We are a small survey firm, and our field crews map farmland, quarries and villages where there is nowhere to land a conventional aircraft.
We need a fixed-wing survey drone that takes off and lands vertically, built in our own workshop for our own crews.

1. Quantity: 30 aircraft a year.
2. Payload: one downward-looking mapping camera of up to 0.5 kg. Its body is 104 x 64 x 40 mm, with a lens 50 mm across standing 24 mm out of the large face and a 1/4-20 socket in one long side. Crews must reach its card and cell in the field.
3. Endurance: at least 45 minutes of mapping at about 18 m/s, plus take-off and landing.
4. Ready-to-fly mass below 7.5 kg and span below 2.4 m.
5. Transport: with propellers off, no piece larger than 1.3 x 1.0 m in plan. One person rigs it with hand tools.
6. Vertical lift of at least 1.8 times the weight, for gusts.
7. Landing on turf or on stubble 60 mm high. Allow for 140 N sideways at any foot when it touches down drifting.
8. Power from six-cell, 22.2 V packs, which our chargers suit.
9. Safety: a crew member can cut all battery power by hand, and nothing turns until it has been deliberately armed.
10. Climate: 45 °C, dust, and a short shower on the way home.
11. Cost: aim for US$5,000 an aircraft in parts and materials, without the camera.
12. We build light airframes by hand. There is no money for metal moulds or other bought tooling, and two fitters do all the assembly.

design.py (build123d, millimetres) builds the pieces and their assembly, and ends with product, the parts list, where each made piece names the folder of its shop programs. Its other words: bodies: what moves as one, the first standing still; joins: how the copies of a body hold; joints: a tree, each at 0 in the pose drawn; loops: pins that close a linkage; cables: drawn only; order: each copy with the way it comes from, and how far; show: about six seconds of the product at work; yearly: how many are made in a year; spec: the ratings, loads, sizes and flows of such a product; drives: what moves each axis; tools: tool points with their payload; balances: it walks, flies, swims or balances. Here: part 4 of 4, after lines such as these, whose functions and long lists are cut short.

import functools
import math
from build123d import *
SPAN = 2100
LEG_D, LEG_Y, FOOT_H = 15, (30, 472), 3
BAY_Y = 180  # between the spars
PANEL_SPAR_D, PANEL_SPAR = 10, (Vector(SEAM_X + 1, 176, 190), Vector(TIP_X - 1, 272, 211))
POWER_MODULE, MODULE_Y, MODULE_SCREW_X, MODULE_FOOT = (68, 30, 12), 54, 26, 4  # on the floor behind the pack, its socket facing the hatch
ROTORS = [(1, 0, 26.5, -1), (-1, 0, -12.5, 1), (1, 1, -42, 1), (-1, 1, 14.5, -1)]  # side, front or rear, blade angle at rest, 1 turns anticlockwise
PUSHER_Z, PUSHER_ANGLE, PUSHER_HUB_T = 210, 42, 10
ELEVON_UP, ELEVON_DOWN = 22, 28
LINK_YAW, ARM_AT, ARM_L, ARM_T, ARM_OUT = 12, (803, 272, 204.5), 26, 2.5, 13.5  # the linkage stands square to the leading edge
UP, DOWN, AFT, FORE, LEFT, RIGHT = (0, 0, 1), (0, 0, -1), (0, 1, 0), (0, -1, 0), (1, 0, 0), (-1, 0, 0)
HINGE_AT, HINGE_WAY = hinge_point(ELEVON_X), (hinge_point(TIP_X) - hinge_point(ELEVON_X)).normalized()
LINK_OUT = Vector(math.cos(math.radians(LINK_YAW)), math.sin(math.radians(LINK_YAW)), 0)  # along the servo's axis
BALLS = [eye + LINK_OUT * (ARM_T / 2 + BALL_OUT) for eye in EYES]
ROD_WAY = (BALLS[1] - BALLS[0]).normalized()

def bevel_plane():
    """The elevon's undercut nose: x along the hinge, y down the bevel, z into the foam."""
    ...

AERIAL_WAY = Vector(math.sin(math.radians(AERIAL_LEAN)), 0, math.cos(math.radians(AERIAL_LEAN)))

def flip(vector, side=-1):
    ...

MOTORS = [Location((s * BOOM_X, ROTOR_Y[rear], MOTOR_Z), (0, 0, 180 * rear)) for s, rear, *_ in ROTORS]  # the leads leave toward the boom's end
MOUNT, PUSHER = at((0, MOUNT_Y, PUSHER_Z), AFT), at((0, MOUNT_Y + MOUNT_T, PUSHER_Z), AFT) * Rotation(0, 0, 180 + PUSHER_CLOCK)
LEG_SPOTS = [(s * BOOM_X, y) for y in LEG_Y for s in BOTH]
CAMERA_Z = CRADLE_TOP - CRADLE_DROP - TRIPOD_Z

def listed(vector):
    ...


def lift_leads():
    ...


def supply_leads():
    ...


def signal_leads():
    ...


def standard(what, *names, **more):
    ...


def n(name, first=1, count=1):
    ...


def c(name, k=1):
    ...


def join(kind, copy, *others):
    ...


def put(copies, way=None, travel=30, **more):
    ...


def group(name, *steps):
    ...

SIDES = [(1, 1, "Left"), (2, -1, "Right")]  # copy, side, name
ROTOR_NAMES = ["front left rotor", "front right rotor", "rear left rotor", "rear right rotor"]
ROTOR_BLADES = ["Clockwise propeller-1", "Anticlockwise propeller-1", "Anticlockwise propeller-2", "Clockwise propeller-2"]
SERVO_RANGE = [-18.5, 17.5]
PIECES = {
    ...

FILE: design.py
    **standard("ISO10642 M3x8", "Pusher screw"), **standard("ISO4762 M3x16", "Lock screw"), **standard("ISO4762 M6x10", "Lug screw"),
    **standard("ISO4032 M2", "Servo nut", "Ball nut", "Rod nut"), **standard("ISO10511 M3", "Leg nut", "Lock nut"),
}

SHELLS, SPARS = ["Upper body-1", "Lower body-1"], ["Front spar-1", "Main spar-1"]
BODIES = {"frame": [], "pusher": ["Pusher motor bell-1", "Pusher propeller-1", "Spinner nut-1"]}
JOINTS = [{"name": "pusher", "type": "hinge", "on": "frame", "moves": "pusher", "at": listed(PUSHER.position), "axis": listed(AFT)}]
# At full throttle and no airspeed the pusher settles at 7400 rpm, 1.07 N m and 44 A; 50 A on a fresh pack.
DRIVES = [{"joint": "pusher", "by": ["Pusher motor stator-1", "Pusher motor bell-1"], "rated": 0.8, "peak": 1.2, "speed": 7400 * 6, "brake": False}]
LINKS = []
JOINS = [
    *join("glue", *SHELLS), *join("glue", "Firewall-1", *SHELLS, *n("Rail", 1, 2)), *join("glue", "Nose former-1", "Floor-1", "Deck-1", *SHELLS, *n("Rail", 1, 2)),
    *join("glue", "Deck-1", *n("Blind nut", 1, 6)), *join("glue", "Shelf-1", *n("Blind nut", 7, 4)), *join("glue", "Firewall-1", *n("Blind nut", 11, 4)), *join("glue", "Floor-1", *n("Blind nut", 15, 4)),
    *join("glue", "Deck-1", *n("Hatch magnet", 1, 4), "Aerial mount-1", "Front vent-1"), *join("glue", "Hatch frame-1", *n("Hatch magnet", 5, 4), "Hatch-1"),
    *join("glue", "Avionics tray-1", *n("Cover magnet", 1, 4)), *join("glue", "Top cover-1", *n("Cover magnet", 5, 4), "Rear vent-1"),
    *[[c(name, k), c(name, k + 4), "magnet"] for name in ("Hatch magnet", "Cover magnet") for k in (1, 2, 3, 4)],
    *join("glue", "Lower body-1", "Camera bezel-1", "Pitot mast-1", "Receiver mount-1"), *join("glue", "Camera bezel-1", "Camera window-1"), *join("glue", "Pitot mast-1", "Pitot tube-1"),
    *join("glue", "Upper body-1", "Stub aerial-1", "Front vent-1"), *join("glue", "Front vent-1", "Safety switch-1"), *join("glue", "Drain hose-1", "Front vent-1", "Lower body-1"), *join("glue", "Battery tray-1", "Battery pad-1"), *join("glue", "Shelf-1", "Heat sink-1"),
    *join("press", "Power board-1", *n("Power terminal", 1, 2)), *join("glue", "Power board-1", "Terminal guard-1"),
    *join("snap", "Avionics tray-1", *n("Buffer", 1, 4)), *join("snap", "Camera cradle-1", *n("Buffer", 1, 4)),
    # these units stick on double-sided tape, the controller on a kind that conducts heat, and are peeled off to be changed
    *join("glue", "Receiver mount-1", "Satellite receiver-1"), *join("glue", "Autopilot pad-1", "Floor-1", "Autopilot-1"), *join("glue", "Heat sink-1", "Pusher controller-1"),
    *join("glue", "Rail-1", "Control receiver-1", "Airspeed sensor-1", "Telemetry radio-1"), *join("glue", "Rail-2", "Buzzer-1"),
    *join("press", "Power module-1", "Battery plug-1"), *[[c("Servo socket", k), c("Servo plug", k), "press"] for k in (1, 2)],  # sprung contacts grip each plug, and a hand pulls it out
    *join("tie", "Battery-1", *n("Strap", 1, 2)), *join("tie", "Battery tray-1", *n("Strap", 1, 2)),  # each strap is drawn tight through its buckle and closes on its own hooks
]
ORDER = [
    group("floor", put("Floor-1"), put(n("Blind nut", 15, 4), DOWN), put("Autopilot pad-1", UP), put("Nose former-1", FORE)),
    group("aerial mount", put("Aerial mount-1"), *[step for k, s, _ in SIDES for step in (put(c("Aerial socket", k), -flip(AERIAL_WAY, s)), put(c("Aerial nut", k), flip(AERIAL_WAY, s)))]),
    group("deck", put("Deck-1"), put(n("Blind nut", 1, 2), DOWN), put(n("Blind nut", 3, 4) + n("Hatch magnet", 1, 4), UP), put("@aerial mount", UP)),
    group("shelf", put("Shelf-1"), put(n("Blind nut", 7, 4), UP), put("Heat sink-1", UP, 45), put("Pusher controller-1", UP)),
    group("left rail", put("Rail-1"), put(["Control receiver-1", "Airspeed sensor-1", "Telemetry radio-1"], RIGHT)),
]
FRAME_STEPS = [put("Rail-2"), put("Buzzer-1", LEFT), *[put(f"@{name}", LEFT) for name in ("floor", "deck", "shelf", "left rail")], put(SPARS, LEFT, 560)]
BODY_STEPS, FITTING_STEPS, PANEL_STEPS, PROPELLER_STEPS = [], [], [], []

for k, s, name in SIDES:
    low, out = name.lower(), flip(LEFT, s)
    upper, lower, elevon, tape, film, top_film, bead = (f"{name} {piece}-1" for piece in ("upper panel", "lower panel", "elevon", "hinge tape", "servo patch", "top patch", "winglet bead"))
    link_out, spar_way = flip(LINK_OUT, s), flip((PANEL_SPAR[1] - PANEL_SPAR[0]).normalized(), s)
    ribs, joiners = [c(rib, k) for rib in ("Root rib", "Panel rib", "Servo rib", "Outer rib", "Tip rib")], [c("Front joiner", k), c("Spar joiner", k)]
    BODIES |= {f"{low} arm": [c(piece, k) for piece in ("Servo arm", "Link ball", "Ball nut")], f"{low} rod": [c("Pushrod", k), *(c(piece, end) for piece in ("Link socket", "Rod nut") for end in (k, k + 2))],
               f"{low} elevon": [elevon, c("Elevon strip", k), c("Horn", k), c("Link ball", k + 2), c("Ball nut", k + 2)]}
    JOINTS += [{"name": f"{low} servo", "type": "hinge", "on": "frame", "moves": f"{low} arm", "at": listed(flip(ARM_AT, s)), "axis": listed(link_out * s), "range": SERVO_RANGE},
               {"name": f"{low} link", "type": "ball", "on": f"{low} arm", "moves": f"{low} rod", "at": listed(flip(BALLS[0], s)), "axis": listed(link_out * s), "range": {"tilt": [-12, 12], "lean": [-12, 12], "turn": [-35, 35]}},
               {"name": f"{low} elevon", "type": "hinge", "on": "frame", "moves": f"{low} elevon", "at": listed(flip(HINGE_AT, s)), "axis": listed(flip(HINGE_WAY, s) * s), "range": [-ELEVON_DOWN, ELEVON_UP], "flexes": tape}]
    LINKS.append({"type": "ball", "between": [f"{low} rod", f"{low} elevon"], "at": listed(flip(BALLS[1], s)), "axis": listed(link_out * s)})
    DRIVES.append({"joint": f"{low} servo", "by": [c("Servo case", k), c("Servo arm", k)], "rated": 0.2, "peak": 0.5, "speed": 400, "brake": False})
    JOINS += [
        *join("glue", c("Rail", k), *SHELLS, *SPARS, "Floor-1", "Deck-1", "Shelf-1"), *join("glue", c("Inner rib", k), *SHELLS, *SPARS),
        *join("glue", c("Seam rib", k), *SHELLS, "Main spar-1", c("Wing socket", k), c("Servo socket", k)),
        *join("glue", c("Boom sleeve", k), *joiners, c("Front boom", k), c("Rear boom", k), c("Sleeve liner", k), c("Boom fillet", k), "Lower body-1"), *[[*two, "glue"] for two in zip(joiners, SPARS)],
        *join("glue", c("Front boom", k), c("Boom bush", k)), *join("glue", c("Rear boom", k), c("Boom bush", k + 2)),
        *join("glue", c("Boom fairing", k), c("Rear boom", k), *SHELLS), *join("clamp", c("Boom fairing", k), c("Leg", k + 2)), *join("glue", c("Leg clamp", k), c("Leg", k)), *join("glue", c("Front boom", k), c("Leg cap", k)),
        *[[c("Leg", leg), c("Foot", leg), "press"] for leg in (k, k + 2)], *join("glue", "Lower body-1", c("Controller frame", k)), *join("glue", c("Wing socket", k), c("Lock nut", k)),
        *join("press", c("Controller frame", k), *n("Frame insert", 4 * k - 3, 4)),  # the knurled inserts are melted in
        *join("glue", c("Controller plate", k), c("Lift controller", k), c("Lift controller", k + 2)),  # on heat-conducting tape
        *join("glue", upper, lower, tape, top_film, *ribs), *join("glue", bead, upper, c("Winglet", k)), *join("glue", lower, film, *ribs), *join("glue", c("Panel spar", k), *ribs), *join("glue", c("Wing tube", k), *ribs[:2], c("Tube nose", k)),
        *join("glue", ribs[0], c("Wing pin", k)), *join("glue", ribs[2], *n("Servo nut", 2 * k - 1, 2)), *join("glue", ribs[-1], c("Winglet", k)), *join("glue", elevon, tape, c("Elevon strip", k), c("Horn", k)),
    ]
    ORDER += [
        group(f"{low} boom", put(c("Boom sleeve", k)), put(c("Sleeve liner", k), UP), put(joiners[0], FORE, 130), put(joiners[1], AFT, 100), put(c("Front boom", k), FORE, 130), put(c("Rear boom", k), AFT, 100)),
        group(f"{low} front leg", put(c("Leg", k)), put(c("Foot", k), DOWN), put(c("Leg clamp", k), UP, 40)), group(f"{low} rear leg", put(c("Leg", k + 2)), put(c("Foot", k + 2), DOWN)),
        group(f"{low} controller frame", put(c("Controller frame", k)), put(n("Frame insert", 4 * k - 3, 4), DOWN)),
        group(f"{low} controllers", put(c("Controller plate", k)), put([c("Lift controller", k), c("Lift controller", k + 2)], UP)),
        group(f"{low} seam", put(c("Wing socket", k)), put(c("Lock nut", k), UP), put(c("Seam rib", k), out), put(c("Servo socket", k), out)),
        group(f"{low} servo", put(ribs[2]), put([c("Servo case", k), c("Servo arm", k)], link_out, 40), put(n("Servo screw", 2 * k - 1, 2), link_out), put(n("Servo nut", 2 * k - 1, 2), -link_out)),
        group(f"{low} root", put(ribs[0]), put(c("Wing pin", k), out)),
        group(f"{low} skeleton", put(c("Panel spar", k)), put(f"@{low} root", -spar_way), put(ribs[1], spar_way, 430), put(f"@{low} servo", spar_way, 290), put(ribs[3], spar_way, 160), put(ribs[4], spar_way),
              put(c("Wing tube", k), -out, 200), put(c("Tube nose", k), -out)),
        group(f"{low} elevon", put(elevon), put(c("Elevon strip", k), -flip(bevel_plane().z_dir, s)), put(c("Horn", k), UP), put(c("Link ball", k + 2), link_out), put(c("Ball nut", k + 2), -link_out)),
        group(f"{low} rod", put(c("Pushrod", k)), *[put(c(piece, end), flip(ROD_WAY, s) * way) for piece in ("Rod nut", "Link socket") for end, way in ((k, -1), (k + 2, 1))]),
        group(f"{low} panel", put(lower), put(f"@{low} skeleton", UP, 60), put(upper, UP, 70), put(c("Winglet", k), out), put(bead, in_place="poured"), put(f"@{low} elevon", AFT, 40), put([tape, top_film], UP),
              put(c("Link ball", k), link_out), put(c("Ball nut", k), -link_out), put(f"@{low} rod", link_out, 12), put(film, DOWN)),
    ]
    FRAME_STEPS += [put(c("Inner rib", k), out, 200), put(f"@{low} boom", out, 70)]
    BODY_STEPS += [put(f"@{low} seam", out, 40), put(c("Boom fairing", k), AFT, 290), put(f"@{low} controller frame", DOWN), put(f"@{low} controllers", DOWN), put(n("Plate screw", 4 * k - 3, 4), DOWN),
                   put(c("Leg cap", k), UP), put(f"@{low} front leg", DOWN), put(n("Leg screw", 2 * k - 1, 2), UP), put(f"@{low} rear leg", DOWN, 50), put(c("Socket screw", k), LEFT), put(c("Leg nut", k), RIGHT)]
    # The panel stops 60 short, its plug is drawn out of the root rib and pushed in by hand, and the panel slides home over it.
    PANEL_STEPS += [put(c("Servo plug", k), out), put(f"@{low} panel", out, 180), put(c("Lock screw", k), DOWN), put([c("Aerial plug", k), c("Whip aerial", k)], flip(AERIAL_WAY, s))]

for k, (name, blades, (s, rear, _, hand)) in enumerate(zip(ROTOR_NAMES, ROTOR_BLADES, ROTORS), 1):
    bell, stator, plate = (c(piece, k) for piece in ("Lift motor bell", "Lift motor stator", "Motor plate"))
    collars, screws = n("Motor collar", 2 * k - 1, 2), n("Propeller screw", 2 * k - 1, 2)
    BODIES[name] = [bell, blades, c("Propeller plate", k), *screws]
    JOINTS.append({"name": name, "type": "hinge", "on": "frame", "moves": name, "at": listed(MOTORS[k - 1].position), "axis": [0, 0, hand]})
    DRIVES.append({"joint": name, "by": [stator, bell], "rated": 0.4, "peak": 0.7, "speed": 6500 * 6, "brake": False})
    JOINS += join("clamp", c("Rear boom" if rear else "Front boom", 1 if s > 0 else 2), *collars)
    ORDER.append(group(name, put(plate), put(collars, DOWN), put(n("Collar screw", 4 * k - 3, 4), UP),
                       put([c("Lift motor base", k), stator, *n("Lift motor bearing", 2 * k - 1, 2), bell], UP), put(n("Motor screw", 4 * k - 3, 4), DOWN)))
    FITTING_STEPS += [put(f"@{name}", AFT if rear else FORE, 60), put(n("Pinch screw", 2 * k - 1, 2), RIGHT if rear else LEFT),  # with a level on the motor's plate
                      put(c("Key screw", k), RIGHT if rear else LEFT), put(c("Boom bush", k), AFT if rear else FORE)]  # only now is the boom drilled and tapped, through the collar
    PROPELLER_STEPS += [put(blades, UP), put(c("Propeller plate", k), UP), put(screws, UP)]

ORDER += [
    group("frame", *FRAME_STEPS),
    group("firewall", put("Firewall-1"), put(n("Blind nut", 11, 4), FORE)),
    group("pitot", put("Pitot mast-1"), put("Pitot tube-1", DOWN)),
    group("window", put("Camera bezel-1"), put("Camera window-1", UP)),
    group("receiver", put("Receiver mount-1"), put("Satellite receiver-1", UP)),
    group("board", put("Power board-1"), put(n("Power terminal", 1, 2), DOWN), put("Terminal guard-1", DOWN)),
    group("battery", put("Battery tray-1"), put("Battery pad-1", UP), put("Battery-1", UP), put(n("Strap", 1, 2), in_place="threaded")),
    group("pusher", put("Pusher plate-1"), put(["Pusher motor base-1", "Pusher motor stator-1", *n("Pusher motor bearing", 1, 2), "Pusher motor bell-1"], AFT), put(n("Pusher screw", 1, 4), FORE)),
    group("camera", put("Avionics tray-1"), put(n("Cover magnet", 1, 4) + n("Buffer", 1, 4), UP), put("Camera cradle-1", UP, 60), put("Camera-1", DOWN, 50), put("Camera screw-1", FORE)),
    group("top cover", put("Top cover-1"), put(n("Cover magnet", 5, 4), DOWN), put("Rear vent-1", UP)),
    group("front vent", put("Front vent-1"), put("Safety switch-1", DOWN)),
    group("hatch", put("Hatch frame-1"), put(n("Hatch magnet", 5, 4), DOWN), put("Hatch-1", UP)),
    put("Lower body-1"), put("@frame", UP, 120), put(n("Boom fillet", 1, 2), UP), put("Upper body-1", UP, 100), put("@firewall", AFT), *BODY_STEPS,
    put("@pitot", DOWN, 40), put("@window", DOWN), put("@receiver", DOWN, 40), put("@front vent", path=[[0, 0, 1], [0, -24, 0], [0, 0, 60]]), put("Drain hose-1", in_place="threaded"), put("Stub aerial-1", UP), *FITTING_STEPS,
    put("@pusher", AFT), put(n("Mount screw", 1, 4), AFT, 70),
    put(n("Board spacer", 1, 4), DOWN, 90), put("@board", DOWN, 90), put(n("Board screw", 1, 4), DOWN, 90), *[put(n(name, 1, 2), DOWN, 90) for name in ("Cable lug", "Lug washer", "Lug screw")],
    put("Belly cover-1", DOWN, 50), put(n("Belly screw", 1, 4), DOWN, 50),
    put("Autopilot-1", path=[[0, 0, 15], [0, -130, 0], [0, 0, 120]]), put("Power module-1", UP, 130), put(n("Module screw", 1, 2), UP, 130),
    put("@camera", UP, 130), put(n("Tray screw", 1, 2), UP, 50), put("@top cover", UP, 50),
    *PANEL_STEPS,
    *PROPELLER_STEPS, put("Pusher propeller-1", AFT), put("Spinner nut-1", AFT),
    put("@battery", path=[[0, 34, 0], [0, 0, POWER_MODULE[2] + 1], [0, 42, 0], [0, 0, 120]]), put(n("Trim screw", 1, 2), UP, 120),  # down through the hatch, forward over the power module, down, and on along the floor
    put("Battery plug-1", UP, 120), put("@hatch", UP, 50),
]
PARKED = 9 + PUSHER_ANGLE / 360  # turns, at which the pusher's blades lie level


def flight(seconds, lift, push, left, right):
    return {"move": {**{name: 360 * lift for name in ROTOR_NAMES}, "pusher": 360 * push, "left servo": left, "right servo": right}, "seconds": seconds, "steady": True}


product = {
    "name": "Tailless VTOL survey drone",
    "yearly": 30,
    "balances": True,
    "pieces": PIECES,
    "bodies": BODIES,
    "joins": JOINS,
    "joints": JOINTS,
    "loops": LINKS,
    "drives": DRIVES,
    "tools": [{"on": "Camera cradle-1", "at": [0, BAY_Y, CAMERA_Z], "payload_kg": 0.5}],
    # Rails
    #   22.2 V, 40 A in hover, 85 A in transition, 170 A with all five motors at full throttle: battery (400 A) > QS10 plug (180 A), which cuts everything > power module (200 A) > 8 mm2 leads > two lugs on the power board, their tubes in heat-shrink sleeve
    #     no fuse lies in this rail, for one that opened would drop the aircraft; each controller limits its own current
    #   5 V 3 A: power module > autopilot (with the current and voltage signals), and from it to the radios and sensors
    #   6 V 3 A: the power board's own 2 A fuse and regulator > the autopilot's servo rail (1.6 mm leads)
    # Loads
    #   four lift motors, 30 A at most: XT60 on the board > 3.5 mm pair > 50 A controller in the wing > three phases inside the boom; throttle by a white lead
    #   pusher motor, 50 A at most: XT60 on the board > 4 mm pair > 80 A controller on its heat sink > three phases through the firewall; throttle by a white lead
    #   the pusher's Hall sensor: a grey lead to its controller, which stops the blades level and holds them so whenever the throttle is shut, 200 above the ground
    #   two servos with their potentiometers, 1.2 A stalled: servo rail > three cores (minus, plus, signal) > plug at the seam
    #   the lift controllers sense the windings, so those motors have no encoder; no motor has a brake of its own
    #   satellite receiver, control receiver, telemetry radio, airspeed sensor (two hoses to the pitot), camera trigger, buzzer: one lead each to a socket of the autopilot
    #   safety switch: its lead to the autopilot, which gives no output to any motor or servo until it has been held down for a second
    # The leads to motors and controllers have bullet plugs, and the harness is laced and tied to the rails
    "cables": supply_leads() + lift_leads() + signal_leads(),
    "order": ORDER,  # the harness is laid in before the upper body goes on and is plugged into the board through the belly; screws that stay in and have no lock nut get thread locker
    "show": [flight(1.5, 3, 0, 0, 0), flight(1, 5, 2, SERVO_RANGE[1], SERVO_RANGE[1]), flight(0.8, 5, 4, SERVO_RANGE[0], SERVO_RANGE[0]),
             flight(0.8, 5, 6, *SERVO_RANGE), flight(0.8, 5, 8, *SERVO_RANGE[::-1]), flight(0.7, 6, PARKED, 0, 0), flight(1.2, 9, PARKED, 0, 0)],
    "spec": {
        "size": [SPAN, None, None],
        "grams": 5900,
        "volts": 22.2,
        "mates": [["Camera-1", "1/4-20"]],
        "loads": [*[{"on": c("Leg", k), "newtons": 140, "way": listed(LEFT), "at": [*LEG_SPOTS[k - 1], FOOT_H]} for k in (1, 3)],  # a landing with drift
                  *[{"on": c("Lift motor base", k), "newtons": 35, "way": listed(UP)} for k in (1, 2, 3, 4)], {"on": "Pusher motor base-1", "newtons": 40, "way": listed(FORE)}],  # full thrust
    },
}
